We run plant inspection rounds in seedling greenhouses and build our own field equipment. Walking every path each day takes more people than we have, so we want a small wheeled robot with one arm that inspects seedlings and picks samples.

1. We need 20 machines a year.
2. The base must pass along paths 650 mm wide, even while steering. It may be at most 850 mm long, to stand across our vans.
3. Two people must be able to lift it: 30 kg at most, complete.
4. It drives at 1.2 m/s on damp paving, climbs a 1 in 10 ramp and stands there without power. It rolls over 25 mm hoses lying across the path.
5. The arm reaches at least 800 mm from its shoulder and can point its hand any way. At full stretch, to either side, it holds 1.5 kg for as long as an inspection takes. The parked machine must not tip.
6. The hand holds a 3 mm stem without slipping, and pots up to 90 mm across.
7. It works for 4 hours on one charge at an average of 110 W, from 24 V to suit our chargers.
8. After a stop or a power failure the wheels hold, and the arm must not drop freely.
9. It lives in warm, damp air with drips and mud. It isn't hosed down.
10. It uses our stock wheels (166 mm diameter, 84 mm wide, 24 mm hexagon, 12 mm axle). It also uses our depth camera (90 x 25 x 25 mm, two M3 threads 45 mm apart), which must see the fingertips.
11. A field engineer can exchange the battery, the arm or one arm joint with hand tools.
12. Our own general engineering workshop makes it. We can't lay up composites, and have no heat-treatment furnace.

---

**Holding 1.5 kg at arm's length**

The arm sets everything else, so I start there. Pointing the hand any way at any place takes six axes. I choose 410 mm from shoulder to elbow and 207 mm from elbow to wrist. Two curved wrist links with 42.8 mm legs and 60° bends add 128 mm when their bends cancel, and the grasp lies 160 mm beyond the last joint. That makes 905 mm.

The payload alone asks 1.5 x 9.81 x 0.905 = 13.3 N m at the shoulder. I estimate that the arm's own weight brings this to 36 N m. A 0.45 N m motor through a 120:1 strain wave reducer at 70% efficiency gives 38 N m continuously, and 50 at peak. At 36°/s the reducer's input turns at 720 rpm, where its rated 31 N m at 2000 rpm becomes about 43 for the same life. The margin is thin, and a brake at the elbow will take part of it.

One actuator size for all six joints would be simpler. But the large motor, reducer and bearings weigh 177 g more than the small ones. With those at 617, 681 and 745 mm from the shoulder, the load rises by 3.5 N m to nearly 40, and the shoulder no longer holds for good. So there are two sizes, three of each. The small one is rated at 5 N m, with 11 at peak.

Each actuator is two turned 6061 shells on a crossed roller bearing. Its seat, 72 or 56 mm across, fits into the link and is held by six radial M3 screws. A printed split ring hides both rows. Twenty machines need 60 actuators of each size, which suits turning and drilling jigs.

The links have to be hollow and curved, with side entries. Milling them would mean two halves and a seam, so I cast them in A356 over a single sand core and bore the seats. At the upper arm's waist the section is 48 x 58 mm with a 3.5 mm wall, and its section modulus is about 6650 mm³. Even the 50 N m peak gives only 7.5 MPa there, and A356 yields at about 80 as cast, so the casting can stay untreated. What fixes the wall is how thin our sand will fill. The price is weight: I estimate the arm at 6.7 kg.

**A hand for stems and pots**

Two flat jaws would pinch a stem, but a round pot would roll in them. I use three fingers. Two are turned 30° toward the thumb and close to a V, into which the thumb presses the stem. Each finger has a 16 mm gearmotor with a lead screw. Its nut pulls with 120 N at 13 mm from the hinge. That is 1.56 N m with the finger's crank level, and up to a third more at the ends of its swing, so the tip's pad presses with at least 20 N, 78 mm out. With rubber at a friction of 0.6, the thumb and the opposing pair carry 2 x 20 x 0.6 = 24 N, against the payload's 15 N.

A spring keeps the fingertip straight until the first phalanx is stopped, and then a link curls the tip round the object. Palm, finger bases and phalanges are printed in resin, with the fingers' pivots reamed. The camera sits on a collar round the hand's root, tilted 25° toward the closed fingertips.

**A soft chassis under a heavy arm**

A welded frame would lose its temper at the joints, and we have no furnace to restore it. I screw five 8 mm plate bulkheads to a 3 mm belly pan, and all but the foremost to a 2 mm deck. The arm's foot plate spans two of them with screw rows 169 mm apart, so 36 N m becomes 213 N a row with the arm forward. With it sideways, the outer screws stand 90 mm apart, and each pair takes 400 N. A screwed brace ties the two front bulkheads together, so that a knock on a wheel doesn't bend the hinge pins.

For steering I first consider skidding. Four tyres carrying about 60 N each, at a friction of 0.8 and 285 mm from the centre, resist with 55 N m. At half the 450 mm track, each tyre would have to push with 61 N but grips with only 48, so the machine would turn only with its wheels slipping, and scrub the paving. Steered front wheels need one servo and only two drive motors. The kingpins stand 69 mm inside the tyre's middle, so a 100 N knock on one wheel puts about 6 N m on the servo. It is rated at 5 N m and takes 10 at peak.

Each rear wheel has a 100 W gearmotor of 3 N m, 8 at peak. Mounted on the swing arm it would ride unsprung, so it stands in a pod between two bulkheads. The arm's hinge line passes through the centre of the universal joint, and the shaft therefore needs no sliding coupling. The joint is rated at 25 N m. In exchange, the wheel leans with its arm by up to 12°.

The wishbones and swing arms hinge on 6 mm pins, and the kingpins are 6 mm shoulder screws, all in the same flanged plastic bush. The springs have 26 N/mm. At normal height a rear one presses with 143 N, which is 65 N at the wheel against 60 N of weight, so the body rides slightly high. The loaded arm, stretched sideways, leans the body 2°. That lowers the hand by about 30 mm, and the wrist camera has to correct it.

**Skins, leads and access**

At 20 a year the hood and nose cover are vacuum formed over plugs, and the deck and service cover are laser-cut 5052. The battery lies low in the belly on a tray. The hub bearings are sealed, foam closes the hood at the arm's post and service opening, and the pan has drain holes.

Power and bus run inside the arm from joint to joint. They pass slip rings at the base and wrist joints, and twist at shoulder and elbow. The camera's USB lead stays outside, with 1.25 m free and an eye behind the shoulder. It limits the otherwise endless joints to half a turn each way, and with the hand low and close it can brush plants. Before release it needs a guide that takes up the slack, which isn't in the model yet.

Assembly starts with the bulkheads on the pan. The hinge pins line them up before the frame screws are tightened. Then come steering, deck, arm post, waist band and hood. The arm is built outward from its base, each link's lead being plugged in before the link closes over it.

**Against the brief**

- **Size:** met. The base is 534 mm wide and 736 long with the wheels straight, and under 610 and 780 at full lock with the springs fully compressed, against 650 and 850.
- **Mass:** met by estimate, at 24.7 kg against 30, before the arm's brakes are added.
- **Speed:** met. 1000°/s on an 83 mm radius is 1.45 m/s, against 1.2.
- **Ramp:** met. It asks about 39 N with rolling resistance, and the motors give 72 N continuously. The brakes hold 2 x 0.3 x 20 / 0.083 = 145 N at the tyres, and these grip with 2 x 60 x 0.8 = 96 N, against 25 N.
- **Hoses:** clearance is met, with 52 mm under the front kingpins and 58 under the pods, where 31 is left with the springs fully compressed. Climbing is to be tested. From a standstill against the hose the two driven tyres may slip, so it should arrive rolling, or back off first: at 1.2 m/s it carries 18 J, and lifting an axle by 25 mm takes 3.
- **Reach and payload:** reach is met, at 905 mm. The hand can point up to 120° from the forearm, which the shoulder and elbow turn all round; at which places it can then point any way is still to be worked out. The payload is still to be checked by weighing the arm with its brakes, as the shoulder gives 38 N m against an estimated 36 without them. Whether the shoulder motor stays cool enough in warm air is to be tested. With the wrist folded crosswise the first wrist joint sees about 6 N m, above its continuous 5, so that posture is for short holds. If inspections need longer ones, which is still to be asked, that joint needs a larger actuator.
- **Tipping:** met standing still. The weight with the payload resists with 257 N x 0.225 m = 58 N m against 36. A sudden halt of the stretched arm is to be tested.
- **Grip:** the V is laid out for stems from 2.5 mm, and the tips open to 175 mm. Slip on wet stems and pots is to be tested.
- **Running time:** met, run flat, even with a fifth of the capacity lost: 24 V x 25 Ah x 0.8 / 110 W = 4.4 hours. A 20 Ah pack is about 0.7 kg lighter, but gives that only when new, and falls short once it has lost a tenth. The pack can't grow taller under the deck, so it is 164 mm long. Its 35 cells of 5 Ah, 21.5 mm across, stand staggered on 119 x 134 mm, which leaves 26 mm of the case's length for the BMS and the fuse. The tray's screws reach 7 mm into the case, but the cells, 70 mm high, leave only 6 of its 76. So before release the case's four threads must move from 120 to 146 mm apart along its length, beyond both ends of the cells, and the tray's holes with them. The model still has them at 120. Whether our chargers suit lithium-ion cells, seven in series and 29.4 V when full, is to be checked; if not, the pack needs its own.
- **Stop:** missed by the arm, though the wheels hold. The arm has no brakes; its shorted motor windings let it sink by a few degrees a second. That rate is to be tested. Even a slow arm can trap a hand, so before release the shoulder and elbow motors need spring brakes that close once the arm has halted, and that can be released by hand without power. The links must become deeper behind these motors to hold them, and at the elbow each 100 g adds 0.4 N m to the shoulder's 36. Still to be worked out are the brakes' size, from 36 / 120 = 0.3 N m at the shoulder's motor, their place beside the encoder and its board, and the deeper castings. The model has neither the brakes nor the deeper links yet.
- **Damp and mud:** to be tested.
- **Stock wheels and camera:** met; the 12 mm axles, 24 mm hexagons and M3 camera screws, 45 mm apart, fit them. The view of the fingertips is to be tested.
- **Service:** met with hand tools. The arm lifts off its spigot once its leads are free and one M8 lock screw, behind the driving camera, is out. A joint comes out with its radial screws. The battery tray has four screws, and they are underneath, but the machine can stay on its wheels, so nobody has to reach under a propped one. The pack on its tray is 93 mm high, and slides out sideways under the pan, which stands 119 mm above the floor.
- **Volume and shop:** met. No piece that we make needs laying up or hardening, and the tools are casting patterns, core boxes, forming plugs and drilling jigs.

design.py (build123d, millimetres) builds the pieces and their assembly, and ends with product, the parts list, where each made piece names the folder of its shop programs. Its other words: bodies: what moves as one, the first standing still; joins: how the copies of a body hold; joints: a tree, each at 0 in the pose drawn; stops: copies that meet at the end of a range; loops: pins that close a linkage; couples: gears, screws, belts and cables; rolls: how it runs on the floor; springs: their two ends; cables: drawn only; order: each copy with the way it comes from, and how far; show: about six seconds of the product at work; along: threaded on before the wire is fixed; bends: pressed aside as the other moves; yearly: how many are made in a year; spec: the ratings, loads, sizes and flows of such a product; drives: what moves each axis; tools: tool points with their payload. Part 1 of 5:

FILE: design.py
"""Greenhouse seedling rover: a sprung four-wheeled chassis, a six-axis arm and a three-finger hand.

The front is toward -y. Millimetres and degrees.
"""

import contextlib
import functools
import math
from typing import NamedTuple

from build123d import *


# ---------------------------------------------------------------- sizes

# Pose
ARM_POSE = (-25, -31, 101, 83, 131, -74)  # J1 to J6; J2 and J3 are 0 with the arm upright
FINGER_POSES = (19, 15, 22)  # how far the fingers lean outward

# Wheels and hubs; along the axle, 0 is the face that the hub barrel is screwed to
WHEELBASE, TRACK = 570, 450
TYRE_D, TYRE_W, RIM_D, TREAD_BLOCKS = 166, 84, 112, 30
AXLE_Z, FRONT_Y, REAR_Y = TYRE_D / 2, -WHEELBASE / 2, WHEELBASE / 2
HUB_X = 168
WHEEL_MID = TRACK / 2 - HUB_X
AXLE_D, AXLE_END, AXLE_THREAD, AXLE_COLLAR = 12, 88, 22, 4
HUB_BEARING_D, HUB_BEARING_W = 28, 8  # 6001
HUB_INNER, HUB_OUTER = -1.9, 34  # where the two bearings begin
HUB_PILOT_D, HUB_PILOT_L, HUB_FLANGE_D, HUB_FLANGE_T, HUB_SCREWS = 32, 2, 52, 6, (38, 20)
HUB_BORE = 24  # between the bearings
HUB_RELIEF = (11.5, 7)  # radius and depth of the room for the axle's collar
HEX_AF, HEX_FROM, HEX_TO, RIM_WEB = 24, 46, 64, 5  # the 24 mm wheel hex of one-fifth-scale rims
KEY_W, KEY_L, KEY_AT, KEY_SUNK = 4, 12, 55, 2.5  # DIN 6885

# Frame
PAN_Z, PAN_T, PAN_HALF, PAN_FROM, PAN_TO, PAN_SLOPE, PAN_SIDE = 119, 3, 78, -205, 225, 65, 90
PAN_ARCH = [(8, 30, 30), (48, 56, 30), (94, 58, 6), (94, 76, 4), (78, PAN_SIDE, 6)]  # the sides reach forward over the front links: how far, and how high up the side
FLOOR_Z = PAN_Z + PAN_T
PLATE_T, PLATE_GAP = 8, 52.6  # the bulkheads, and the room between the two at each axle
PLATE_OUT = PLATE_GAP / 2 + PLATE_T
PLATE_MID = (PLATE_GAP + PLATE_T) / 2
MID_Y = -86  # bulkhead behind the arm
PAN_SCREW_X, DECK_SCREW_X = 10, 45
BRACE_Z, BRACE_HALF, BRACE_SCREWS = 184, 39, (-32, -13, 13, 32)  # ties the tops of the two front bulkheads
DECK_Z, SKIRT_T = 212, 2
UNDER_DECK = DECK_Z - SKIRT_T

# Nose cover; corners are given for the +x side
NOSE_WALL, NOSE_R, NOSE_TRIM, NOSE_STANDOFF, NOSE_SCREWS = 2.4, 9, 8, 25, [(-36, 172), (36, 172)]
NOSE_Y = FRONT_Y - PLATE_OUT - NOSE_STANDOFF - NOSE_WALL
NOSE_RIM = ((-294, 222), (-324, 118))  # (y, z) of two points of the plane in which it ends
NOSE_TOP, NOSE_CHEEK, NOSE_CHIN = (110, -301, 196), (100, -309, 168), (42, -324, 118)
NOSE_BROW, NOSE_JAW = (88, NOSE_Y, 194), (58, NOSE_Y, 156)
NOSE_HUMP = ((38, -294, 221), (53, -300, 196), (40, -330, 195))  # fills the arch between the skirt's wings
NOSE_NOTCH, NOSE_NOTCH_FROM, NOSE_NOTCH_LEAN = 30, 8, 23  # a damper swings in it

# Front suspension and steering; pivots are (x, z)
HINGE_D, RUNNING, PIN_GRIP = 6, 0.03, 0.02  # hinge pins; a reamed hole is so much over a pin that runs in it, and so much under one that it holds
BUSH_D, BUSH_L, BUSH_FLANGE_D, BUSH_FLANGE_T, END_PLAY = 8, 7, 12, 1, 0.2  # every hinge runs in flanged plastic bushes
THRUST = BUSH_FLANGE_T + END_PLAY
LEAD_IN, PIN_LOCK_REACH, PIN_LOCK_L, FRONT_LOCK_SLOPE = 0.4, 14, 10, 24  # a set screw in the bulkhead's edge locks each pin
LOWER_PIVOT, LOWER_L, LOWER_SLOPE, LOWER_T, LOWER_LUG = (32, 132), 120, 33, 12, 90
LEG_W, LEG_T, STEM_W, STEM_FROM, EYE_R = 7.5, 8, 12, 62, 4  # the wishbone between its eyes, and the round of these
UPPER_END, UPPER_L, UPPER_SLOPE = (138, 124), 100, 31
KINGPIN_X, KNUCKLE_H, STEER_ARM_T, CARRIER_W, JAW_T = 156, 36, 10, 12, 7
KINGPIN_L, KINGPIN_SUNK = 12, 3.6  # the shoulders stand in the knuckle, so that their threads take no bending
STEER_BALL = (-14, 56)  # from the kingpin; set inward for Ackermann steering
SERVO_Y, SERVO_EARS_Z, HORN_Z, HORN_PCD, STEER_RANGE = -179, 162, 182, 20, 26
SERVO_HOLES = [(x, y) for x in (-9, 9) for y in (-19.5, 55.5)]
CRANK_BALL, BELLCRANK_T = (20, 160), 8  # (x, z) of the inner tie rod balls
ROD_END_L, ROD_END_W, ROD_END_BALL, ROD_D, TIE_THREAD = 27, 15, 13, 8, 10
DAMPER_L, DAMPER_D, DAMPER_DROOP, DAMPER_BUMP, FRONT_DAMPER_LEAN, REAR_DAMPER_LEAN = 105, 12, 4.5, 12.5, 21, 24
DAMPER_OFFSET, EYE_BORE, EYE_D, EYE_W, BUMP_STOP_L = 11, 10, 14, 8, 12
DAMPER_Y = PLATE_OUT + DAMPER_OFFSET  # ahead of its axle
LUG_Y = PLATE_OUT
SPRING_D, SPRING_WIRE, SPRING_TOP, SPRING_L, SPRING_FREE, SPRING_COILS = 19.5, 3, 20, 48, 53.5, 7  # 26 N/mm, and still pressed at full droop; the loaded arm at full reach leans the body 2 degrees

# Rear drive
SWING_X, SWING_T, SWING_LUG, SWING_BLOCK = 95, 20, 65, 44
GEARHEAD, GEARHEAD_X, GEARHEAD_PILOT, GEARHEAD_SCREWS = 44, 62, 22, 26
MOTOR_PLATE_H, MOTOR_PLATE_SCREWS = 50, 28
YOKE_L, YOKE_D, YOKE_SOCKET, YOKE_PIN = 24, 22, 12, 18  # universal joint DIN 808
BOOT_D, BOOT_L, BOOT_BORE = 29, 29, 20.8

# Skirt, waist band and hood; points are given for the +x side
SKIRT_EDGE, SKIRT_SLOPE = ((145, -282), (159, 244)), 67
SKIRT_HEM = [(0, 7), (14, 22, 6), (84, 29, 2), (87, 21, 2), (104, 23, 2), (106, 32, 2), (379, 59, 10), (474, 45, 10), (526, 22)]  # along the edge, and down the flank
WING_ROOT, WING_SLOPE, WING_DEPTH, WING_ARCH = (55, -297), 42, 17, 14  # each front wing slopes down to a lip, which is deepest beside the arch
TAIL, TAIL_SLOPE = (132, 327), 78  # the rear corners and the tail are turned down too
SEAM, RELIEF = 0.15, 1.5  # at a corner, off each flange's edge and off each bend
INSET = [(266, 3), (351, 3), (377, 47), (279, 39)]
INSET_T = 1
BAND = [(82, -293), (121, -208), (149, 98)]
BAND_H, BAND_T, BAND_SCREWS = 28, 2, (50, 260)
LIGHT_L, LIGHT_H, LIGHT_Z = 70, 11, 12
HOOD_Z, HOOD_WALL, HOOD_R = 236, 2.5, 7
HOOD_FOOT = [(85, -298), (125, -210), (154, 104)]
HOOD_NOSE, HOOD_CROWN = (78, -277, 302), (104, 91, 382)
RECESS_Z, RECESS_FRONT, RECESS_REAR, RECESS_DRAFT = 247.5, (35, -290), (53, -106), 4
HOOD_SCREWS = [(s * x, y) for x, y in ((16, -238), (36, -121)) for s in (-1, 1)]
GROMMET_AT, GROMMET_HOLE, GROMMET_D = (63, 264), 18, 24  # (x, z) on the nose
AERIAL_AT, AERIAL_H = (-80, 45), 22
DRIVING_CAMERA, DRIVING_CAMERA_AHEAD = (44, 24, 24), 48
DISPLAY, DISPLAY_Z, VESA, VESA_DROP = (206, 118, 14), 330, 75, 15
DISPLAY_PORT, RECESS_PORT_Y = (-122, 70), -216  # where leads go into the hood
SERVICE_OPENING, SERVICE_SCREWS = (-85, -30, 85, 62), [(s * x, y) for x, y in ((109.5, 14), (55, 73)) for s in (-1, 1)]  # y runs down the hood's rear
COVER, COVER_T, COVER_GASKET_T = [(99, -40, 6), (117.5, 8, 10), (117.5, 22, 10), (90, 81, 8)], 2, 1.5
RIVET_NUT_D, RIVET_NUT_HEAD = 6, (9, 1)  # the cover stops on the heads, and squeezes its gasket by a third
LEAD_D, SUPPLY_LEAD_D, THIN_LEAD_D, LEAD_SPREAD = 4, 6, 3, 3.4  # the leads outside; two in one grommet lie so far from its middle

# Supply and electronics
BATTERY, BATTERY_Y, BATTERY_HOLES = (126, 164, 76), 93, [(x, y) for x in (-50, 50) for y in (-60, 60)]
BATTERY_SOCKET, BATTERY_PLUG, BATTERY_NOSE = (32, 18, 12), (27, 22, 11), (24, 12, 8)  # on the pack's lid, so that its leads pass the hatch
HATCH, TRAY, TRAY_HOLES = (130, 168), (150, 202), [(x, y) for x in (-45, 45) for y in (-93, 93)]
DRIVER, DRIVER_AT, DRIVER_HOLES = (56, 64, 26), [(-40, -38), (40, -38)], [(0, -24), (0, 24)]
COMPUTER, COMPUTER_AT, COMPUTER_HOLES = (104, 104, 42), (-60, 22), [(x, y) for x in (-35, 35) for y in (-58, 58)]
CLIP_AT, MOTOR_CLIP_AT, CLIP_T, CLIP_SCREW, HAND_CLIP_SCREW = (72, -150), (85, 130), 1.2, 12, 7
CLIPS = {"Cable clip": (9.5, 4, CLIP_SCREW), "USB lead clip": (7.5, 4, CLIP_SCREW), "Motor lead clip": (6.5, 4, CLIP_SCREW),
         "Hand lead clip": (3.5, 3, HAND_CLIP_SCREW)}  # bore, screw, and its distance; each closes half a millimetre under its leads
CLINCH_HOLE = 5.4
CHASSIS_BOARD, CHASSIS_BOARD_AT, BOARD_T, BOARD_RISE = (120, 124), (61, 28), 1.6, 8
CHASSIS_BOARD_HOLES = [(-55, -57), (-55, 57), (48, -57), (55, 57), (-8, 0)]
WIRE_PORTS, WIRE_PORT_D = [(0, -52), (70, -52)], 20
STOP_AT, SWITCH_AT, CHARGE_AT = (0, 200), (-60, 200), (60, 200)

# Arm
ARM_Y, ARM_Z = -160, 280  # mounting face
BASE_H, SHOULDER_H, UPPER_ARM_L, FOREARM_L, FOREARM_OFFSET = 157, 118.5, 410, 207, 10
WRIST_LEG, WRIST_BEND, WRIST_SWELL = 42.8, 60, 2.5  # the bend's back swells, to clear the joint board inside
LINK_WALL, SEAT_WALL, SEAT_STOCK = 3.5, 4, 1.6
SEAT_FROM, SEAT_TO, SEAT_SCREW_Z = 2.5, 13, 7  # from the joint's plane, the same on both sides
OUTPUT_BORED = 22  # a link is bored on past the output cap and its screws' heads
RING_GROOVE = 1.2  # between the rims of two links
SEAT_ANGLES = (30, 78, 162, 210, 258, 342)  # in two groups, which clock the link and keep the key clear of it
FOOT_T, FOOT_HALF, POST_D, POST_BORE, POST_PCD = 8, 60, 76, 32, 64
SPIGOT_D, SPIGOT_FROM, SPIGOT_TO, LOCK_Z = 52, -28, 8, -14  # the arm stands on the post's spigot, and one screw locks it
POST_NECK_D, POST_GASKET_T = 66, 6  # the hood lies on the post's shoulder, and the arm's socket squeezes a foam ring onto it
POST_HOLE_D = POST_NECK_D + 2
CONTROLLER_D, CONTROLLER_PCD, CONTROLLER_RISE = 68, 61, 10
POD_W, POD_FROM, POD_TO, POD_FACE, POD_DEPTH, POD_WALL = 58, 62, 132, 54, 25.5, 2.5
POD_SOCKETS = [(x, z) for z in (86, 109) for x in (-16, 16)]
POD_SOCKET_DS = (12, 16, 12, 12)  # joystick, supply, USB and stop; no plug fits another's socket
POD_SCREWS, POD_PORT, PLUG_TURNS = (70, 124), 22, (-20, -15, -30)
GUIDE_BORE, GUIDE_WIRE, GUIDE_STUD, GUIDE_RIB = 14, 3, 6, 7  # the eye that holds the wrist camera's lead up behind the shoulder, and passes its plug


class Actuator(NamedTuple):
    """One size of joint actuator. z runs toward the output, and is 0 between the two links"""

    name: str
    seat: float  # radius that fits the link
    ring: float  # half width of the grey ring
    bearing: tuple  # inner and outer radius of the crossed roller bearing
    neck: float  # radius of the room round the flexspline
    pilot: float  # radius at which the motor housing is centred
    spline: tuple  # circular spline: radius, width, radius of its screws, z of its seat
    cup: tuple  # flexspline: radius, length
    boss: tuple  # its boss: radius, bore radius, thickness, radius of its screws
    hub: tuple  # wave generator's hub: radius, length
    motor: tuple  # stator radius, air gap radius, rotor bore radius, height of the windings
    can: tuple  # the motor housing's wall, and the chamfer on its rear edge
    screws: tuple  # thread of the flexspline's, the circular spline's and the cap's screws
    dowel: tuple  # the flexspline's two dowels: diameter, length, and the radius at which they stand
    spline_screw_l: float
    bored: float  # how deep the link on the motor's side is bored, past all that is nearly as wide as the seat
    slip_ring: tuple  # the capsule's diameter and length
    adaptor: tuple  # how far the adaptor board is set outward, and the radius to which the cap is thick for its screws
    ratio: int
    torque: tuple  # rated and peak, N m
    speed: float  # degrees a second

    link = property(lambda a: a.seat + SEAT_WALL)
    bolts = property(lambda a: a.seat - 2.75)
    motor_bolts = property(lambda a: a.seat - 2.5)
    foot = property(lambda a: a.spline[3] - a.spline[1] - 2.5)
    cup_end = property(lambda a: a.spline[3] + a.cup[1])
    hub_end = property(lambda a: a.spline[3] - a.spline[1] - a.hub[1])
    stack_end = property(lambda a: a.hub_end - 3.2 - STACK)
    floor = property(lambda a: a.stack_end - a.motor[3] - 0.6)
    rear = property(lambda a: a.rear_race - SHIM[2] - 1)
    board = property(lambda a: a.rear - JOINT_BOARD_RISE)
    magnet = property(lambda a: a.board + ENCODER_GAP)
    tube_end = property(lambda a: a.cup_end + CUP_SPIGOT + 0.3)
    rear_race = property(lambda a: a.floor - ROTOR_BEARING[2] + ROTOR_RISE)


# The large motor gives 0.45 N m x 120 x 0.7 = 38 N m for good, and its board's 2.5 A gives 50 at peak; the level arm with its payload asks 36 of J2.
# The large reducer is rated 31 N m at 2000 rpm, which is 43 for the same life at the 720 rpm that it runs here.
# The small output bearing, 35 x 46 x 5, lies between two stock sizes of its series and is made to order.
LARGE = Actuator("Large", 36, 12, (25, 30.5), 22.5, 31.5, (30, 6.5, 27, -9.5), (21.5, 21.4), (13.5, 5.5, 3.6, 9.5), (9.5, 4.6), (30, 21, 15, 4), (1.3, 4), (4, 3, 2.5), (3, 10, 10.5), 12,
                 25, (15.5, 24), (6.5, 18.6), 120, (38, 50), 36)
SMALL = Actuator("Small", 28, 10.5, (17.5, 23), 14.75, 22, (20, 5, 17.5, -7), (13.9, 17.2), (9.5, 4, 2.4, 6.5), (8, 3.6), (20, 12.75, 8.5, 3.6), (2, 0.5), (2.5, 2.5, 2), (2, 8, 7.5), 10,
                 22, (12.4, 13.5), (0, 14.2), 100, (5, 11), 48)
ACTUATORS = (LARGE, LARGE, LARGE, SMALL, SMALL, SMALL)
ARM_LIMITS = (None, 133, 161, None, None, None)
STACK, ROTOR_BEARING, ROTOR_BORE, WAVE_BORE = 8, (5, 7.5, 4), 7, 5.5
RACE_FROM, RACE_TO, NUT_TO, NUT_PITCH, NUT_SLOT = 10, 15, 17.5, 0.75, (4, 0.9)
SHELL_TO, CAP_FLANGE_TO, CAP_ROOF, CAP_TO = 16, 18.5, 18, 20
CUP_SPIGOT, CUP_DOWELS, CAP_DOWELS = 2, (30, 210), (100, 280)  # the clamp's spigot passes through the flexspline, and so far into the cap
SEAL_Z, SEAL_CORD, TUBE_D, TUBE_WALL = 5, 1.5, 6, 0.5
TUBE_BUSH_L = 4  # a plain bush in the rotor's rear end steadies the wire tube beside the magnet
ENCODER_D, ENCODER_BORE, ENCODER_T, ENCODER_GAP = 20, 8, 3, 0.5  # the gap lies on both sides of the magnet
ENCODER_SENSOR = (13, 24)  # radius and angle on the board; there the magnet gives 127 mT along the radius and 49 across it, and the sensor needs 40
JOINT_BOARD_D, JOINT_BOARD_PCD, JOINT_BOARD_RISE, JOINT_BOARD_BORE, JOINT_BOARD_SCREWS = 46, 35, ENCODER_T + 2 * ENCODER_GAP, 13, (40, 145, 295)
ADAPTOR = [(9.2, 3.5), (3, 9.7), (3, 13.7), (10, 13.7), (22.2, 9.8)]  # the +y half of the board on the output cap; x runs outward, round the flexspline's screws
ADAPTOR_SCREW, ADAPTOR_PADS_X, ADAPTOR_PLUG_X, ADAPTOR_TURN = (6, 10.9), 11.2, 17.5, 210  # turned away from the next board in the wrist
ENCODER_HUB_D, ENCODER_HUB_L, ENCODER_HUB_STOP, ENCODER_HUB_SCREW = 12, 6.5, 3, 1.6  # lengths run back from the magnet
SLIP_RING_Z, SLIP_RING_STUB = 7, (5, 5.5)  # a capsule behind the board; z is from the board's top
HOLDER_Z, HOLDER_T, HOLDER_WALL, HOLDER_H = 6.4, 2, 1.8, 9
LEAD_HOLE, LEAD_HOLE_D, LEAD_BUSH = (14, 210), 8, (4.8, 8.2, 3)  # radius and angle, on the board, at which the motor's leads pass with their plugs on
FIT, GLUE, PRESS = 0.02, 0.02, 0.008  # off a spigot's radius; on the radius of a glued seat; and the grip of a hub bearing's seat
JOURNAL_PRESS, CLOSE, RETAINED = 0.004, 0.008, 0.012  # on the radius of a k6 journal in a ball bearing, of a close sliding fit, and of a seat with retaining compound
CAP_GAP = 0.2  # under the cap's flange, so that its spigot clamps the output bearing's outer ring at any width that this comes in
ROTOR_RISE, REAR_BORE, SHIM = 0.6, 12, (13, 14.9, 0.3)  # both rotor bearings stop on shoulders, which take the wave generator's thrust of up to 94 N; the shim is chosen for 0.02 to 0.07 of end play

# The links' skins, as ribs across their plane of symmetry: one edge (x, y), the other edge (x, y), and half the thickness
HEAD = [(40, -1, -40, -1, 40), (40, 13, -40, 13, 40), (41, 16, -39, 31, 39.5), (43, 18, -31, 49, 39), (46, 19.5, -9, 62, 38)]
HALF_ARM = HEAD + [(51, 20.5, 22, 66, 36.5), (63, 20, 53, 68, 35), (90, 17, 88, 66, 32.5), (140, 14, 140, 62, 30)]
UPPER_ARM = HALF_ARM + [(205, 13, 205, 61, 29)] + [(UPPER_ARM_L - a, b, UPPER_ARM_L - c, d, h) for a, b, c, d, h in HALF_ARM[::-1]]
FOREARM = HEAD + [(51, 20, 22, 66, 36.5), (64, 16, 54, 66, 35), (95, 5, 94, 60, 31.5), (135, -11, 137, 50, 28.5), (170, -20, 171, 43.5, 30.5),
                  (194, -22, 194, 42, 32), (208, -22, 208, 42, 32)]
SHOULDER = [(-1, -40, -1, 40, 40), (13, -40, 13, 40, 40), (33, -36, 26, 41.5, 39.5), (51, -21, 38, 46, 39), (62, -4, 50, 51, 38.5), (67, 10, 64, 56.5, 38.5),
            (70.5, 16.5, 88, 62.5, 38.5), (73, 18.5, 115, 64, 38.5), (75.5, 18.5, 142, 55, 39), (77.5, 16.5, 156.5, 34, 39.5), (78.5, 13, 158.5, 13, 40), (78.5, -1, 158.5, -1, 40)]
SIDE_CLOCK = -30  # turns a sideways seat, so that no screw points along the link

# Hand; z runs from J6 toward the fingertips, and the thumb is at +y
KNUCKLE_Z, GRASP_Z = 115, 160
FINGER_SPLAY = 30  # the two fingers close to a V, into which the thumb presses a stem of 2.5 mm or more
KNUCKLES = [(0, 31, 90), (22, -27, FINGER_SPLAY - 90), (-22, -27, -FINGER_SPLAY - 90)]  # x, y, and the way that the finger's back faces
# The palm has a lobe toward each knuckle: z, how far out toward the knuckles the lobes lie, their radius, and the angle by which the blends between them are hollow
PALM = [(24, 0, 32.2, -30), (40, 0.2, 29.5, -22), (60, 0.56, 25.5, -9), (80, 0.9, 22, 7), (96, 1, 21.5, 16), (101, 1, 21, 18), (104.5, 0.99, 19.4, 18), (107.5, 0.95, 16, 16),
        (112, 0.76, 13, 8), (117.5, 0.42, 10.5, -8), (120, 0.14, 6, -24)]
PALM_WALL, PALM_CEILING, PALM_CLOCK = 2.5, 89, 60
BASE, BASE_FLOOR, BASE_RISE, BASE_R = (-24.5, 18.5, 17), -21, 5.5, 6  # a finger's base: its front, back and half width; its underside and top, from the knuckle; its round
BASE_LIP_AT, BASE_LIP_R = (22, 0, 8), 14.5  # the arc that blunts its rear lip, where the open finger leans out
BASE_SCREWS, BASE_SEAT, BASE_STEM_D, SLOT_FLOOR = [(5, -7), (5, 7)], 2.5, 19, -15.5  # the finger hides the screws
PHALANX_L, FINGER_OPEN, FINGER_SHUT, TIP_CURL = 44, 48, -13, 40  # the tips open to 175, and shut onto each other
# The fingers' skins: z, front, back, half width, and the radii of the front and back corners
PHALANX = [(-6, -20.1, 14.3, 12.5, 9.5, 9.5), (-3, -20.8, 15.2, 12.5, 9.5, 9.5), (0, -21, 15.5, 12.5, 9.5, 9.5), (6, -20.1, 15.3, 12.5, 9.5, 9.8), (11, -16.8, 14.8, 12.5, 8, 10),
           (16, -10.5, 14.3, 12.4, 4.5, 10), (21, -8.5, 13.7, 12.3, 2.5, 10), (PHALANX_L, -8.5, 11, 11.5, 2.5, 10), (52, -8.5, 10.6, 11.4, 2.5, 10)]
FINGERTIP = [(-8, -8.5, 11.3, 11.5, 2.5, 10), (0, -8.5, 11, 11.5, 2.5, 10), (10, -8.6, 9.6, 11.3, 2.5, 10), (24, -10.4, 5, 10.4, 2.2, 9.2), (38, -12.3, -0.5, 9.2, 2, 8),
             (44, -13.1, -3.5, 7.8, 2, 6.6), (47.5, -13.3, -6, 5.2, 1.8, 4.2), (49, -12.4, -8.4, 2.4, 1.5, 1.7)]
PALM_SIDE, CHANNEL_W, KNUCKLE_R, SHIELD_R, FINGER_PLAY = -8.5, 10.2, 6.7, 19.3, 0.3
PAD_T, PAD_SUNK, PAD, TIP_PAD = 3, 1, (18, 20, 21), (7, 39.5, 20, 15)  # where each pad begins, its length, and its width (the tip's at each end)
TIP_KINK, TIP_KINK_Z = 8, 12
CRANK_ARM, HEEL = 9.5, (3.8, -1.4)  # in this ratio a pinch on the pad's outer half keeps the tip straight, and a larger thing is wrapped
NUT_X, CRANK_T, CRANK_WEB, LINK_T = -13, 1.5, 1.7, 4
NUT_D, NUT_L, NUT_THREAD_L = 6, 23, 7
NUT_GUIDE, NUT_GUIDE_FROM, TONGUE_TOP, RIB_TOP = (8.5, NUT_D - 0.2), 2, 2, -11  # a tongue behind the nut and a rib before it, both between the cranks
TIP_SPRING_D, TIP_SPRING_WIRE, TIP_SPRING_X, TIP_SPRING_FROM, TIP_SPRING_L, TIP_SPRING_FREE = 4, 0.4, -1.5, 20, 11, 15
FINGER_MOTOR_D, FINGER_MOTOR_L, FINGER_MOTOR_Z, FINGER_MOTOR_SEAT, FINGER_MOTOR_SCREWS = 16, 40, 82, 2.5, 11
HAND_BOARD_D, HAND_POST_R, HAND_POST_L, HAND_POST_ANGLES = 48, 19, 50, (30, 150, 270)
COLLAR_FROM, COLLAR_TO, COLLAR_WALL, COLLAR_EAR, COLLAR_SCREW_X = 11.5, 23.5, 4, 7, 39.5
CAMERA, CAMERA_X, CAMERA_Z, CAMERA_SCREWS = (25, 90, 25), -95, 3, 45
CAMERA_TILT, CAMERA_PLATE_T = 25, 5  # it looks past the palm at the closed fingertips
WEB_HALF, WEB_RISE, WEB_WALL = 34, 21, 3  # the bracket's web, where it meets the camera
LEAD_LUG_Y, LEAD_LUG_Z = -41, 16.5  # the screw of the clip that grips its lead
EDGE_BREAK = 0.3  # on long sheet pieces

# Standard parts
PITCH = {2: 0.4, 2.5: 0.45, 3: 0.5, 4: 0.7, 5: 0.8, 6: 1, 8: 1.25, 12: 1.75}
CLEAR = {2: 2.4, 2.5: 2.9, 3: 3.4, 4: 4.5, 5: 5.5, 6: 6.6, 8: 9}
HEADS = {"ISO4762": {2: (3.8, 2, 1.5), 2.5: (4.5, 2.5, 2), 3: (5.5, 3, 2.5), 4: (7, 4, 3), 5: (8.5, 5, 4), 6: (10, 6, 5)},
         "ISO7380": {3: (5.7, 1.65, 2), 4: (7.6, 2.2, 2.5), 6: (10.5, 3.3, 4)},
         "ISO10642": {3: (6.72, 1.86, 2), 4: (8.96, 2.48, 2.5), 6: (13.44, 3.72, 4), 8: (17.92, 4.96, 5)}}  # diameter, height, key

X, Y, Z = Vector(1, 0, 0), Vector(0, 1, 0), Vector(0, 0, 1)
UP = (Align.CENTER, Align.CENTER, Align.MIN)
DOWN = (Align.CENTER, Align.CENTER, Align.MAX)
FLIP = Rot(180, 0, 0)


def polar(r, angle, z=0):
    return Vector(r * math.cos(math.radians(angle)), r * math.sin(math.radians(angle)), z)


def toward(point, length, angle):
    """The point that lies so far from another, at an angle from +x."""
    return point[0] + polar(length, angle).X, point[1] + polar(length, angle).Y


# Places that follow from the sizes
LOWER_END = toward(LOWER_PIVOT, LOWER_L, -LOWER_SLOPE)
UPPER_PIVOT = toward(UPPER_END, -UPPER_L, -UPPER_SLOPE)
FRONT_EYE = toward(LOWER_PIVOT, LOWER_LUG, -LOWER_SLOPE)
FRONT_TOWER = toward(FRONT_EYE, DAMPER_L, 90 + FRONT_DAMPER_LEAN)
REAR_EYE = (SWING_X + SWING_LUG, AXLE_Z)
REAR_TOWER = toward(REAR_EYE, DAMPER_L, 90 + REAR_DAMPER_LEAN)
TIE_Y = FRONT_Y + STEER_BALL[1]
TIE_L = math.dist(CRANK_BALL, (KINGPIN_X + STEER_BALL[0], AXLE_Z))
UPPER_BALLS = [(*UPPER_PIVOT, FRONT_Y + (PLATE_GAP - ROD_END_W) / 2), (*UPPER_END, FRONT_Y + (CARRIER_W + ROD_END_W) / 2)]  # x, z, y: on the front bulkhead, and behind the carrier
CAMBER_L = math.dist(*UPPER_BALLS)
FINGER_MID = (FINGER_OPEN + FINGER_SHUT) / 2
FOOT_Z = DECK_Z + FOOT_T
FOOT_SCREWS = [(x, y) for y in (FRONT_Y + PLATE_MID, MID_Y) for x in (-DECK_SCREW_X, 0, DECK_SCREW_X)]
TAIL_SCREWS = [(x, REAR_Y + y) for y in (-PLATE_MID, PLATE_MID) for x in (-DECK_SCREW_X, DECK_SCREW_X)]
BULKHEAD_YS = [FRONT_Y - PLATE_MID, FRONT_Y + PLATE_MID, MID_Y, REAR_Y - PLATE_MID, REAR_Y + PLATE_MID]
PAN_SCREWS = [(x, y) for y in BULKHEAD_YS for x in ((-55, 55) if y == MID_Y else (-PAN_SCREW_X, PAN_SCREW_X))]
COMPUTER_SCREWS = [(COMPUTER_AT[0] + x, COMPUTER_AT[1] + y) for x, y in COMPUTER_HOLES]
CLIP_SCREWS, MOTOR_CLIP_SCREWS = ([(s * (x + CLIP_SCREW), y) for s in (1, -1)] for x, y in (CLIP_AT, MOTOR_CLIP_AT))
HUB_HOLES = [(u * HUB_SCREWS[0] / 2, v * HUB_SCREWS[1] / 2) for u in (-1, 1) for v in (-1, 1)]
SIX, THREE = range(0, 360, 60), range(0, 360, 120)


# ---------------------------------------------------------------- features that many pieces share

class Bore(NamedTuple):
    """A drilled hole, from its mouth along its axis; depth is that of its full diameter."""

    at: Vector
    along: Vector
    d: float
    depth: float
    tap: float = 0
    tap_depth: float = 0
    ream: bool = False
    sink: float = 0


def drilled(at, along, d, depth, ream=False):
    return Bore(Vector(at), Vector(along), d, depth, ream=ream)


def led_in(at, along, d, depth):
    """A reamed hole with a chamfer at its mouth."""
    return Bore(Vector(at), Vector(along), d, depth, ream=True, sink=round(d) + 2 * LEAD_IN)


def tapped(at, along, m, reach):
    """A thread for a screw whose tip goes so far in."""
    return Bore(Vector(at), Vector(along), round(m - PITCH[m] + 1e-6, 2 if m < 3 else 1), reach + 3.2 * PITCH[m], m, reach + 1.6 * PITCH[m])


def countersunk(at, along, m, depth, below=0.1):
    """A clearance hole whose ISO 10642 head lies so far below the face."""
    return Bore(Vector(at), Vector(along), CLEAR[m], depth, sink=HEADS["ISO10642"][m][0] + 2 * below)


def facing(at, way):
    """The place at a point whose z points that way."""
    return Location(Plane(Vector(at), z_dir=Vector(way)))


def broken(points):
    """A turned profile's corners (r, z); a third number chamfers that corner."""
    out = []
    for k, p in enumerate(points):
        for q in ([points[k - 1], points[(k + 1) % len(points)]] if len(p) > 2 else [None]):
            f = p[2] / math.dist(p[:2], q[:2]) if q else 0
            out.append((p[0] + (q[0] - p[0]) * f, p[1] + (q[1] - p[1]) * f) if q else p)
    return out


def half_section(points):
    """The sketch that is revolved about z."""
    return Face(Wire.make_polygon([(r, 0, z) for r, z in broken(points)]))


def outline(points, plane=Plane.XY):
    """A sketch through corners (x, y); a third number rounds that corner."""
    runs = []
    for k, p in enumerate(points):
        at = Vector(*p[:2])
        if len(p) < 3:
            runs.append([at])
            continue
        u, v = ((Vector(*q[:2]) - at).normalized() for q in (points[k - 1], points[(k + 1) % len(points)]))
        half = math.radians(u.get_angle(v)) / 2
        runs.append([at + u * (p[2] / math.tan(half)), at + (u + v).normalized() * (p[2] / math.sin(half) - p[2]), at + v * (p[2] / math.tan(half))])
    edges = []
    for run, following in zip(runs, runs[1:] + runs[:1]):
        edges += [Edge.make_three_point_arc(*run)] if len(run) > 1 else []
        edges += [Edge.make_line(run[-1], following[0])] if (run[-1] - following[0]).length > 1e-6 else []
    face = Face(Wire(edges))
    return plane * (face if face.normal_at().Z > 0 else -face)


def both_sides(half):
    """A whole outline from its +x half."""
    return half + [(-p[0], *p[1:]) for p in half[::-1] if p[0]]


def flipped(points):
    return [(-p[0], *p[1:]) for p in points]


def rectangle(x0, y0, x1, y1, r=0):
    return [(x, y, r) if r else (x, y) for x, y in ((x0, y0), (x1, y0), (x1, y1), (x0, y1))]


def hexagon(across, z=0):
    return outline([tuple(polar(across / math.sqrt(3), t))[:2] for t in SIX], Plane.XY.offset(z))


def bores(holes):
    """What the drills, taps and countersinks take away."""
    tools = []
    for h in holes:
        r = (h.tap or h.d) / 2
        points = [(0, 1), (h.sink / 2 + 1, 1), (r, r - h.sink / 2)] if h.sink else [(0, 1), (r, 1)]
        points += [(r, -h.tap_depth), (h.d / 2, -h.tap_depth)] if h.tap else []
        points += [(h.d / 2, -h.depth), (0, -h.depth - 0.3 * h.d)]
        tools.append(facing(h.at, -h.along) * Solid.revolve(half_section(points), 360, Axis.Z))
    return tools


def turned(profile, holes=()):
    """A piece that is one revolved profile with drilled holes."""
    with BuildPart() as piece:
        revolve(half_section(profile), Axis.Z)
        if holes:
            add(bores(holes), mode=Mode.SUBTRACT)
    return piece.part


def sleeve(inner, outer, z0, z1, chamfer=0):
    edge = (chamfer,) if chamfer else ()
    return [(inner, z0), (outer, z0, *edge), (outer, z1, *edge), (inner, z1)]


class Panel(NamedTuple):
    """A flat of a sheet piece: its outline (or its diameter), its windows, its round holes (x, y, d), and the flanges on its edges."""

    edge: list
    windows: list = ()
    holes: list = ()
    flanges: list = ()


class Flange(NamedTuple):
    """A panel that is bent from the edge start to end, and lies to its left; a positive angle folds it up."""

    start: tuple
    end: tuple
    angle: float
    panel: Panel

    length = property(lambda f: math.dist(f.start, f.end))
    root = property(lambda f: Location((*f.start, 0), math.degrees(math.atan2(f.end[1] - f.start[1], f.end[0] - f.start[0]))))

    def place(self, t):
        """Where the flange's panel lies; the inside radius is one thickness."""
        axis = 2 * t if self.angle > 0 else -t
        return self.root * Pos(0, 0, axis) * Rot(self.angle, 0, 0) * Pos(0, 0, -axis)


def blank(panel):
    face = outline(panel.edge) if isinstance(panel.edge, list) else Face(Wire.make_circle(panel.edge / 2))
    cuts = [outline(w) for w in panel.windows] + [Pos(x, y) * Face(Wire.make_circle(d / 2)) for x, y, d in panel.holes]
    return face.cut(*cuts).face() if cuts else face


def deburred(panel, t, folds):
    """A flat whose edges are broken, but for those at which it is bent."""
    flat = Solid.extrude(blank(panel), Z * t)
    lines = [Edge.make_line((*start, z), (*end, z)) for start, end in folds for z in (0, t)]
    edges = [e for face in flat.faces().filter_by(Plane.XY) for e in face.outer_wire().edges()]
    return flat.chamfer(EDGE_BREAK, None, [e for e in edges if all(line.distance_to(e.position_at(0.5)) > 0.01 for line in lines)])


def folded(panel, t, by_hand, at=Location(), root=()):
    """The flats and bends of a sheet piece."""
    solids = [at * (deburred(panel, t, [*root, *(f[:2] for f in panel.flanges)]) if by_hand else Solid.extrude(blank(panel), Z * t))]
    for f in panel.flanges:
        across = outline(rectangle(0, 0, f.length, t), Plane.XZ)
        axis = Axis((0, 0, 2 * t), X) if f.angle > 0 else Axis((0, 0, -t), -X)
        solids += [at * f.root * Solid.revolve(across, abs(f.angle), axis), *folded(f.panel, t, by_hand, at * f.place(t), [((0, 0), (f.length, 0))])]
    return solids


def sheet(panel, t, holes=(), by_hand=False):
    """A laser-cut piece, with its bends and its drilled holes. One that is too long for the tumbler has its edges broken by hand."""
    with BuildPart() as piece:
        add(folded(panel, t, by_hand))
        if holes:
            add(bores(holes), mode=Mode.SUBTRACT)
    return piece.part


def spread(rows, count, skip=0):
    """Rows at even steps, on curves that pass through the given ones and never overshoot them; skip leaves out so many spans at each end."""
    steps = [max(math.dist(a[:2], b[:2]), math.dist(a[2:4], b[2:4])) for a, b in zip(rows, rows[1:])]
    rates = [[(v - u) / h for u, v in zip(a, b)] for a, b, h in zip(rows, rows[1:], steps)]
    slopes = [rates[0], *([2 * p * q / (p + q) if p * q > 0 else 0 for p, q in zip(a, b)] for a, b in zip(rates, rates[1:])), rates[-1]]
    out = []
    for i in range(count):
        s, k = sum(steps[:skip]) + i * sum(steps[skip:len(steps) - skip]) / (count - 1), 0
        while k < len(steps) - 1 and s > steps[k]:
            s, k = s - steps[k], k + 1
        t, h = s / steps[k], steps[k]
        out.append([(1 + 2 * t) * (1 - t) ** 2 * a + t * (1 - t) ** 2 * h * p + t * t * (3 - 2 * t) * b + t * t * (t - 1) * h * q
                    for a, b, p, q in zip(rows[k], rows[k + 1], slopes[k], slopes[k + 1])])
    return out


# ---------------------------------------------------------------- frame

def pan_panel():
    length = PAN_TO - PAN_FROM
    left = [(0, 0), (length, 0), (length, 12), *((length + ahead, up, r) for ahead, up, r in PAN_ARCH), (0, PAN_SIDE, 8)]
    right = [(length - p[0], *p[1:]) for p in left]
    edge = both_sides([(20, FRONT_Y - PLATE_OUT - 1.5, 2), (20, PAN_FROM - 40, 10), (PAN_HALF - 8, PAN_FROM), (PAN_HALF, PAN_FROM), (PAN_HALF, PAN_TO),
                       (PAN_HALF - 8, PAN_TO), (16, PAN_TO + 22, 6), (16, REAR_Y + PLATE_OUT + 4, 4)])
    holes = [(x, y, CLEAR[4]) for x, y in PAN_SCREWS] + [(0, y, 8) for y in (-195, -100, 200)]  # the three larger ones drain the pan
    holes += [(x, SERVO_Y + y, CLEAR[4]) for x, y in SERVO_HOLES] + [(x + u, y + v, CLEAR[4]) for x, y in DRIVER_AT for u, v in DRIVER_HOLES]
    holes += [(x, BATTERY_Y + y, CLINCH_HOLE) for x, y in TRAY_HOLES]
    hatch = rectangle(-HATCH[0] / 2, BATTERY_Y - HATCH[1] / 2, HATCH[0] / 2, BATTERY_Y + HATCH[1] / 2, 5)
    return Panel(edge, [hatch], holes, [Flange((PAN_HALF, PAN_TO), (PAN_HALF, PAN_FROM), PAN_SLOPE, Panel(left)), Flange((-PAN_HALF, PAN_FROM), (-PAN_HALF, PAN_TO), PAN_SLOPE, Panel(right))])


def make_belly_pan():
    return sheet(pan_panel(), PAN_T, by_hand=True)


def tray_panel():
    return Panel(rectangle(-TRAY[0] / 2, -TRAY[1] / 2, TRAY[0] / 2, TRAY[1] / 2, 8), (), [(x, y, CLEAR[4]) for x, y in TRAY_HOLES + BATTERY_HOLES])


def make_battery_tray():
    """Carries the battery and shuts the hatch in the pan, through which the wheel drivers come out too"""
    return sheet(tray_panel(), PAN_T)


def edge_holes(xs, z, way, reach):
    """Threads in a bulkhead's top or bottom edge; a bulkhead is drawn flat, with the robot's z as its y."""
    return [tapped((x, z, PLATE_T / 2), way, 4, reach) for x in xs]


def face_holes(spots, hole):
    return [hole((s * x, z, PLATE_T)) for x, z in spots for s in (-1, 1)]


def pin_locks(pivots, slope):
    """The threads for the set screws, from the bulkhead's edges to the hinge pins."""
    ways = [(Vector(s * x, z, PLATE_T / 2), polar(1, 90 - s * (90 + slope))) for x, z in pivots for s in (-1, 1)]
    return [tapped(pin + out * PIN_LOCK_REACH, -out, 4, PIN_LOCK_REACH - HINGE_D / 2) for pin, out in ways]


FRONT_LOCKS, REAR_LOCKS = pin_locks([LOWER_PIVOT], FRONT_LOCK_SLOPE), pin_locks([(SWING_X, AXLE_Z)], 0)


def front_plate(upper_edge, key_holes):
    """One of the two plates at the front axle; the key holes let a ball link's screw and its key pass."""
    keys = [(s * x, z, 11) for x, z in key_holes for s in (-1, 1)]
    return Panel(both_sides([(43, FLOOR_Z, 6), *upper_edge]), (), keys + [(x, BRACE_Z, CLEAR[4]) for x in BRACE_SCREWS])


def front_plate_holes():
    pins = face_holes([LOWER_PIVOT], lambda at: led_in(at, -Z, HINGE_D + RUNNING, PLATE_T + 1))
    return FRONT_LOCKS + pins + edge_holes((-PAN_SCREW_X, PAN_SCREW_X), FLOOR_Z, Y, 9)


def nose_bulkhead_panel():
    x, z = FRONT_TOWER
    return front_plate([(62, z - 16, 20), (x + 10, z - 6, 8), (x + 10, z + 10, 9)], [CRANK_BALL, UPPER_PIVOT])


def nose_bulkhead_holes():
    towers = face_holes([FRONT_TOWER], lambda at: tapped(at, -Z, 6, PLATE_T + 0.5))
    return front_plate_holes() + towers + [tapped((x, z, PLATE_T), -Z, 4, PLATE_T + 0.5) for x, z in NOSE_SCREWS]


def make_nose_bulkhead():
    """Carries the front dampers and the nose cover"""
    return sheet(nose_bulkhead_panel(), PLATE_T, nose_bulkhead_holes())


def front_bulkhead_panel():
    return front_plate([(64, UPPER_PIVOT[1] - 6, 20), (64, UNDER_DECK, 6)], [CRANK_BALL])


def front_bulkhead_holes():
    links = face_holes([UPPER_PIVOT], lambda at: tapped(at, -Z, 5, PLATE_T + 2.5))
    return front_plate_holes() + links + edge_holes((-DECK_SCREW_X, 0, DECK_SCREW_X), UNDER_DECK, -Y, 10)


def make_front_bulkhead():
    return sheet(front_bulkhead_panel(), PLATE_T, front_bulkhead_holes())


def front_brace_panel():
    return Panel(rectangle(-BRACE_HALF, -PLATE_GAP / 2, BRACE_HALF, PLATE_GAP / 2))


def front_brace_holes():
    return [tapped((x, s * PLATE_GAP / 2, PLATE_T / 2), Y * -s, 4, 12) for s in (-1, 1) for x in BRACE_SCREWS]


def make_front_brace():
    """Makes a box of the front bulkheads and the pan, so that a knock on a wheel doesn't bend the hinge pins"""
    return sheet(front_brace_panel(), PLATE_T, front_brace_holes())


def mid_bulkhead_panel():
    edge = both_sides([(PAN_HALF - 4, FLOOR_Z, 4), (PAN_HALF + 30, UNDER_DECK, 4)])
    window = [(8, 140, 6), (62, 140, 6), (80, 190, 6), (8, 190, 6)]
    return Panel(edge, [window, flipped(window)])


def mid_bulkhead_holes():
    return edge_holes([x for x, y in PAN_SCREWS if y == MID_Y], FLOOR_Z, Y, 9) + edge_holes((-DECK_SCREW_X, 0, DECK_SCREW_X), UNDER_DECK, -Y, 10)


def make_mid_bulkhead():
    """Carries the arm's foot plate with the front bulkhead"""
    return sheet(mid_bulkhead_panel(), PLATE_T, mid_bulkhead_holes())


def rear_bulkhead_panel():
    """Two pods that hang below the pan and shield the gearheads."""
    x, z = REAR_TOWER
    low = AXLE_Z - MOTOR_PLATE_H / 2
    edge = both_sides([(17, FLOOR_Z), (17, low, 6), (90, low, 8), (SWING_X + 13, AXLE_Z, 10), (100, 130, 30), (x + 11, z - 4, 10), (x + 2, UNDER_DECK, 6)])
    window = [(26, 130, 6), (80, 130, 6), (88, 192, 6), (26, 192, 6)]
    screws = [(s * (GEARHEAD_X + PLATE_T / 2), AXLE_Z + v * MOTOR_PLATE_SCREWS / 2, CLEAR[4]) for s in (-1, 1) for v in (-1, 1)]
    return Panel(edge, [window, flipped(window)], screws)


def rear_bulkhead_holes():
    hinges = face_holes([(SWING_X, AXLE_Z)], lambda at: led_in(at, -Z, HINGE_D + RUNNING, PLATE_T + 1))
    towers = face_holes([REAR_TOWER], lambda at: tapped(at, -Z, 6, PLATE_T + 0.5))
    return REAR_LOCKS + hinges + towers + edge_holes((-PAN_SCREW_X, PAN_SCREW_X), FLOOR_Z, Y, 9) + edge_holes((-DECK_SCREW_X, DECK_SCREW_X), UNDER_DECK, -Y, 10)


def make_rear_bulkhead():
    return sheet(rear_bulkhead_panel(), PLATE_T, rear_bulkhead_holes())


def motor_plate_panel():
    return Panel(rectangle(-PLATE_GAP / 2, -MOTOR_PLATE_H / 2, PLATE_GAP / 2, MOTOR_PLATE_H / 2))


GEARHEAD_HOLES = [(u * GEARHEAD_SCREWS / 2, v * GEARHEAD_SCREWS / 2) for u in (-1, 1) for v in (-1, 1)]


def motor_plate_holes():
    edges = [tapped((s * PLATE_GAP / 2, v * MOTOR_PLATE_SCREWS / 2, PLATE_T / 2), X * -s, 4, 6) for s in (-1, 1) for v in (-1, 1)]
    return [drilled((0, 0, PLATE_T), -Z, GEARHEAD_PILOT + RUNNING, PLATE_T + 1, ream=True), *(countersunk((x, y, PLATE_T), -Z, 4, PLATE_T + 1) for x, y in GEARHEAD_HOLES), *edges]


def make_motor_plate():
    """Holds a gearmotor between the rear bulkheads"""
    return sheet(motor_plate_panel(), PLATE_T, motor_plate_holes())


def foot_plate_panel():
    edge = rectangle(-FOOT_HALF, FRONT_Y + PLATE_MID - 8 - ARM_Y, FOOT_HALF, MID_Y + 8 - ARM_Y, 8)
    return Panel(edge, (), [(0, 0, POST_BORE + 12)] + [(x, y - ARM_Y, CLEAR[4]) for x, y in FOOT_SCREWS])


POST_HOLES = [polar(POST_PCD / 2, 45 + k * 90) for k in range(4)]

def foot_plate_holes():
    return [countersunk(p, Z, 6, FOOT_T + 1, 0.2) for p in POST_HOLES] + [tapped((x, y - ARM_Y, FOOT_T), -Z, 4, FOOT_T + 0.5) for x, y in HOOD_SCREWS]


def make_foot_plate():
    """Spreads the arm's moment onto two bulkheads"""
    return sheet(foot_plate_panel(), FOOT_T, foot_plate_holes())


# ---------------------------------------------------------------- suspension, steering and hubs

ROOT_HALF, SLOT_HALF, BUSH_SEAT, LUG_THREAD = PLATE_GAP / 2 - THRUST, CARRIER_W / 2 + THRUST, BUSH_D - PIN_GRIP, 10


EYE_END = LOWER_T / 2 + 0.5
WAISTS = [(EYE_END - 2, LOWER_LUG - LOWER_T / 2 - 0.5), (LOWER_LUG + LOWER_T / 2 + 0.5, LOWER_L - EYE_END + 2)]  # where it is thinned


def wishbone_plan():
    """Along x from its inner pivot: two legs, a stem with the damper's lug, and a fork round the carrier."""
    root, fork, stem, end, lug = ROOT_HALF, SLOT_HALF + BUSH_L, STEM_W / 2, LOWER_L + EYE_END, LOWER_T / 2
    leg = [(7, root - LEG_W, 6), (-EYE_END, root - LEG_W), (-EYE_END, root), (8, root, 10), (STEM_FROM, stem, 30)]
    prong = [(end, fork), (end, SLOT_HALF), (LOWER_L - 14, SLOT_HALF, 3.5)]
    ahead = lambda points: [(p[0], -p[1], *p[2:]) for p in points]
    arm = [(LOWER_LUG - lug, stem, 3.5), (LOWER_LUG - lug, LUG_Y, 1), (LOWER_LUG + lug, LUG_Y, 1), (LOWER_LUG + lug, fork, 3.5)]
    return outline(ahead(leg + arm + prong) + (leg + [(LOWER_LUG - 3, stem, 10), (LOWER_L - 18, fork, 8)] + prong)[::-1] + [(STEM_FROM - 4, 0, 3.5)])


def wishbone_holes():
    seats = [led_in((x, -y, 0), Y, BUSH_SEAT, 2 * y + 1) for x, y in ((0, ROOT_HALF), (LOWER_L, SLOT_HALF + BUSH_L))]
    return seats + [tapped((LOWER_LUG, -LUG_Y, 0), Y, 6, LUG_THREAD)]


def make_lower_wishbone():
    with BuildPart() as arm:
        extrude(wishbone_plan(), LOWER_T / 2, both=True)
        fillet([e for e in arm.edges().filter_by(Axis.Y) if not 0 < e.center().X < LOWER_L], EYE_R)
        for start, stop in WAISTS:
            for s in (-1, 1):
                extrude(outline(rectangle(start, s * LEG_T / 2, stop, s * LOWER_T * 2, EYE_R), Plane.XZ), LUG_Y + 1, both=True, mode=Mode.SUBTRACT)
        add(bores(wishbone_holes()), mode=Mode.SUBTRACT)
    return arm.part


CARRIER_PIVOTS = [(x - KINGPIN_X, z - AXLE_Z) for x, z in (LOWER_END, UPPER_END)]
JAW_Z = KNUCKLE_H / 2 + THRUST


def carrier_holes():
    lower, upper = ((x, y, CARRIER_W / 2) for x, y in CARRIER_PIVOTS)
    kingpin = drilled((0, JAW_Z + JAW_T, 0), -Y, BUSH_SEAT, 2 * (JAW_Z + JAW_T) + 1, ream=True)
    return [led_in(lower, -Z, HINGE_D - PIN_GRIP, CARRIER_W + 1), tapped(upper, -Z, 5, CARRIER_W + 0.5), kingpin]


def carrier_plan():
    top, ((u, v), (x, y)), throat, ear = JAW_Z + JAW_T, CARRIER_PIVOTS, -12, 5.5
    return outline([(7, -top, 2), (7, -JAW_Z, 1), (throat, -JAW_Z, 3.5), (throat, JAW_Z, 3.5), (7, JAW_Z, 1), (7, top, 2), (x + ear, top, 4), (x + ear, y + ear, 5), (x - ear, y + ear, 5),
                    (throat - 8, 0, 30), (u - 6.5, v + 3, 8), (u - 6.5, -top, 9)])


def make_steering_carrier():
    """The C that holds a knuckle. Drawn flat, with the kingpin along y."""
    with BuildPart() as carrier:
        extrude(carrier_plan(), CARRIER_W / 2, both=True)
        add(bores(carrier_holes()), mode=Mode.SUBTRACT)
    return carrier.part


def hub_seat():
    """The recess that centres a hub barrel and holds its inner bearing, about z from the face."""
    r, depth = HUB_RELIEF
    return [(0, 1), (HUB_PILOT_D / 2, 1), (HUB_PILOT_D / 2, -HUB_PILOT_L), (r, -HUB_PILOT_L), (r, -depth), (0, -depth)]


def hub_holes(x):
    return [tapped((x, y, z), -X, 4, 6) for y, z in HUB_HOLES]


KNUCKLE_FACE, STEER_ARM_END = HUB_X - KINGPIN_X, STEER_BALL[1] - ROD_END_W / 2


def knuckle_holes():
    return [tapped((0, 0, s * (KNUCKLE_H / 2 - KINGPIN_SUNK)), Z * -s, 5, 10) for s in (-1, 1)] + [tapped((STEER_BALL[0], STEER_ARM_END, 0), -Y, 5, 10)]


def knuckle_plans():
    """The block between the carrier's jaws, and the steering arm."""
    half, x = HUB_SCREWS[0] / 2 + 4.5, STEER_BALL[0]
    return (outline([(KNUCKLE_FACE, -half, 1), (KNUCKLE_FACE, half, 1), (1, half, 3), (-7, 6, 8), (-7, -6, 8), (1, -half, 3)]),
            outline([(-6, 0), (10, 0), (10, half), (3, half, 6), (x + 5, 39, 8), (x + 5, STEER_ARM_END, 1), (x - 5, STEER_ARM_END, 1), (x - 5, 35, 8), (-6, 20, 8)]))


def make_steering_knuckle():
    block, arm = knuckle_plans()
    with BuildPart() as knuckle:
        extrude(block, KNUCKLE_H / 2, both=True)
        extrude(arm, STEER_ARM_T / 2, both=True)
        revolve(facing((KNUCKLE_FACE, 0, 0), X) * half_section(hub_seat()), Axis.X, mode=Mode.SUBTRACT)
        with Locations(*[facing(Z * (s * KNUCKLE_H / 2), Z * s) for s in (-1, 1)]):
            Cylinder((HINGE_D + RUNNING) / 2, KINGPIN_SUNK, align=DOWN, mode=Mode.SUBTRACT)
        add(bores(knuckle_holes() + hub_holes(KNUCKLE_FACE)), mode=Mode.SUBTRACT)
    return knuckle.part


SWING_L, SWING_HALF = HUB_X - SWING_X, ROOT_HALF


def swing_arm_holes():
    return [led_in((0, -SWING_HALF, 0), Y, BUSH_SEAT, 2 * SWING_HALF + 1), tapped((SWING_LUG, -LUG_Y, 0), Y, 6, LUG_THREAD)]


def swing_arm_plans():
    """The block that takes the hub, and the fork."""
    root, inner = SWING_L - 16, BOOT_D / 2 + 2.5
    return (outline(rectangle(root, -SWING_HALF, SWING_L, SWING_HALF)),
            outline([(-9, -SWING_HALF, 2), (root, -SWING_HALF, 5.5), (root, -LUG_Y, 2), (SWING_L, -LUG_Y, 2), (SWING_L, SWING_HALF), (-9, SWING_HALF, 2),
                     (-9, inner, 2), (root, inner, 5.5), (root, -inner, 5.5), (-9, -inner, 2)]))


def make_swing_arm():
    """A fork round the rear drive shaft, hinged on the line through the universal joint's centre."""
    block, fork = swing_arm_plans()
    with BuildPart() as arm:
        extrude(fork, SWING_T / 2, both=True)
        extrude(block, SWING_BLOCK / 2, both=True)
        revolve(facing((SWING_L, 0, 0), X) * half_section(hub_seat()), Axis.X, mode=Mode.SUBTRACT)
        add(bores(swing_arm_holes() + hub_holes(SWING_L) + [SWING_PASSAGE]), mode=Mode.SUBTRACT)
    return arm.part


SWING_PASSAGE = drilled((SWING_L - HUB_RELIEF[1], 0, 0), -X, AXLE_D + 2, 10)
BELLCRANK_FACE = TIE_Y + ROD_END_W / 2 - SERVO_Y
APRON_H = HORN_Z - CRANK_BALL[1] + 7
HORN_HOLES = [polar(HORN_PCD / 2, 45 + k * 90) for k in range(4)]


def bellcrank_holes():
    balls = [tapped((s * CRANK_BALL[0], BELLCRANK_FACE, CRANK_BALL[1] - HORN_Z), Y, 5, 13) for s in (-1, 1)]
    return balls + [drilled(p + Z * BELLCRANK_T, -Z, CLEAR[3], BELLCRANK_T + 1) for p in HORN_HOLES]


def bellcrank_plans():
    """The apron that hangs in front of the servo, and the plate."""
    half, back = CRANK_BALL[0] + 6, BELLCRANK_FACE + 12
    return outline(rectangle(-half, BELLCRANK_FACE, half, back, 2)), outline(both_sides([(half, BELLCRANK_FACE, 2), (half, back + 4, 6), (13, 14, 12)]))


def make_bellcrank():
    """Sits on the servo's disc, and carries the inner tie rod balls"""
    apron, plate = bellcrank_plans()
    with BuildPart() as crank:
        extrude(plate, BELLCRANK_T)
        extrude(apron, -APRON_H)
        add(bores(bellcrank_holes()), mode=Mode.SUBTRACT)
    return crank.part


def rod_profile(length):
    """The rod between two ball links whose centres lie so far apart."""
    shoulder = length / 2 - ROD_END_L
    end = [(ROD_D / 2, shoulder, 0.3), (1.9, shoulder), (1.9, shoulder + 2), (2.5, shoulder + 2), (2.5, shoulder + TIE_THREAD, 0.5), (0, shoulder + TIE_THREAD)]
    return [(p[0], -p[1], *p[2:]) for p in end[::-1]] + end


def make_tie_rod():
    return turned(rod_profile(TIE_L))


def make_camber_rod():
    """The suspension's upper link."""
    return turned(rod_profile(CAMBER_L))


PIVOT_L = DAMPER_OFFSET + EYE_W / 2 + END_PLAY


def damper_pivot_profile():
    collar = DAMPER_OFFSET - EYE_W / 2 - END_PLAY
    return [(3.1, 0), (6, 0, 0.2), (6, collar, 0.3), (EYE_BORE / 2, collar), (EYE_BORE / 2, PIVOT_L, 0.3), (3.1, PIVOT_L)]


def make_damper_pivot():
    """An M6 screw clamps it on the bulkhead or arm, and the damper's eye turns on it"""
    return turned(damper_pivot_profile())


def hub_barrel_profile():
    """A seat at each end: the inner bearing stops on its shoulder, and the outer one on the spacer."""
    bore, pilot, inner, outer, end = HUB_BEARING_D / 2 - PRESS, HUB_PILOT_D / 2 - FIT, HUB_INNER + HUB_BEARING_W, HUB_OUTER - 0.3, HUB_OUTER + HUB_BEARING_W + 1
    return [(bore, HUB_INNER, 0.4), (pilot, HUB_INNER, 0.4), (pilot, 0), (HUB_FLANGE_D / 2, 0, 0.4), (HUB_FLANGE_D / 2, HUB_FLANGE_T, 0.5), (17, HUB_FLANGE_T),
            (17, end, 0.5), (bore, end, 0.5), (bore, outer), (HUB_BORE / 2, outer), (HUB_BORE / 2, inner), (bore, inner)]


def hub_barrel_holes():
    return [drilled((x, y, 0), Z, CLEAR[4], HUB_FLANGE_T + 1) for x, y in HUB_HOLES]


def make_hub_barrel():
    return turned(hub_barrel_profile(), hub_barrel_holes())


def bearing_spacer_profile():
    bore, start, collar = AXLE_D / 2 + 0.1, HUB_INNER + HUB_BEARING_W, HUB_BORE / 2 - 0.3
    return [(bore, start), (8, start, 0.3), (8, start + 3), (collar, start + 3, 0.5), (collar, start + 11, 0.5), (8, start + 11), (8, HUB_OUTER, 0.3), (bore, HUB_OUTER)]


def make_bearing_spacer():
    """Between the two inner rings of a hub; its collar keeps it in line for the axle"""
    return turned(bearing_spacer_profile())


def axle_profile(driven):
    r, back, stub = AXLE_D / 2, HUB_INNER - AXLE_COLLAR, YOKE_SOCKET - SWING_L
    inner = [(0, stub + 0.5), (r - FIT, stub + 0.5, 0.5), (r - FIT, back)] if driven else [(0, back)]
    return inner + [(8, back, 0.5), (8, HUB_INNER), (r - 0.005, HUB_INNER), (r - 0.005, AXLE_END, 1.2), (0, AXLE_END)]


def axle_holes(driven):
    return [drilled((0, AXLE_D / 2, YOKE_PIN - SWING_L), -Y, 4, AXLE_D + 1)] if driven else []
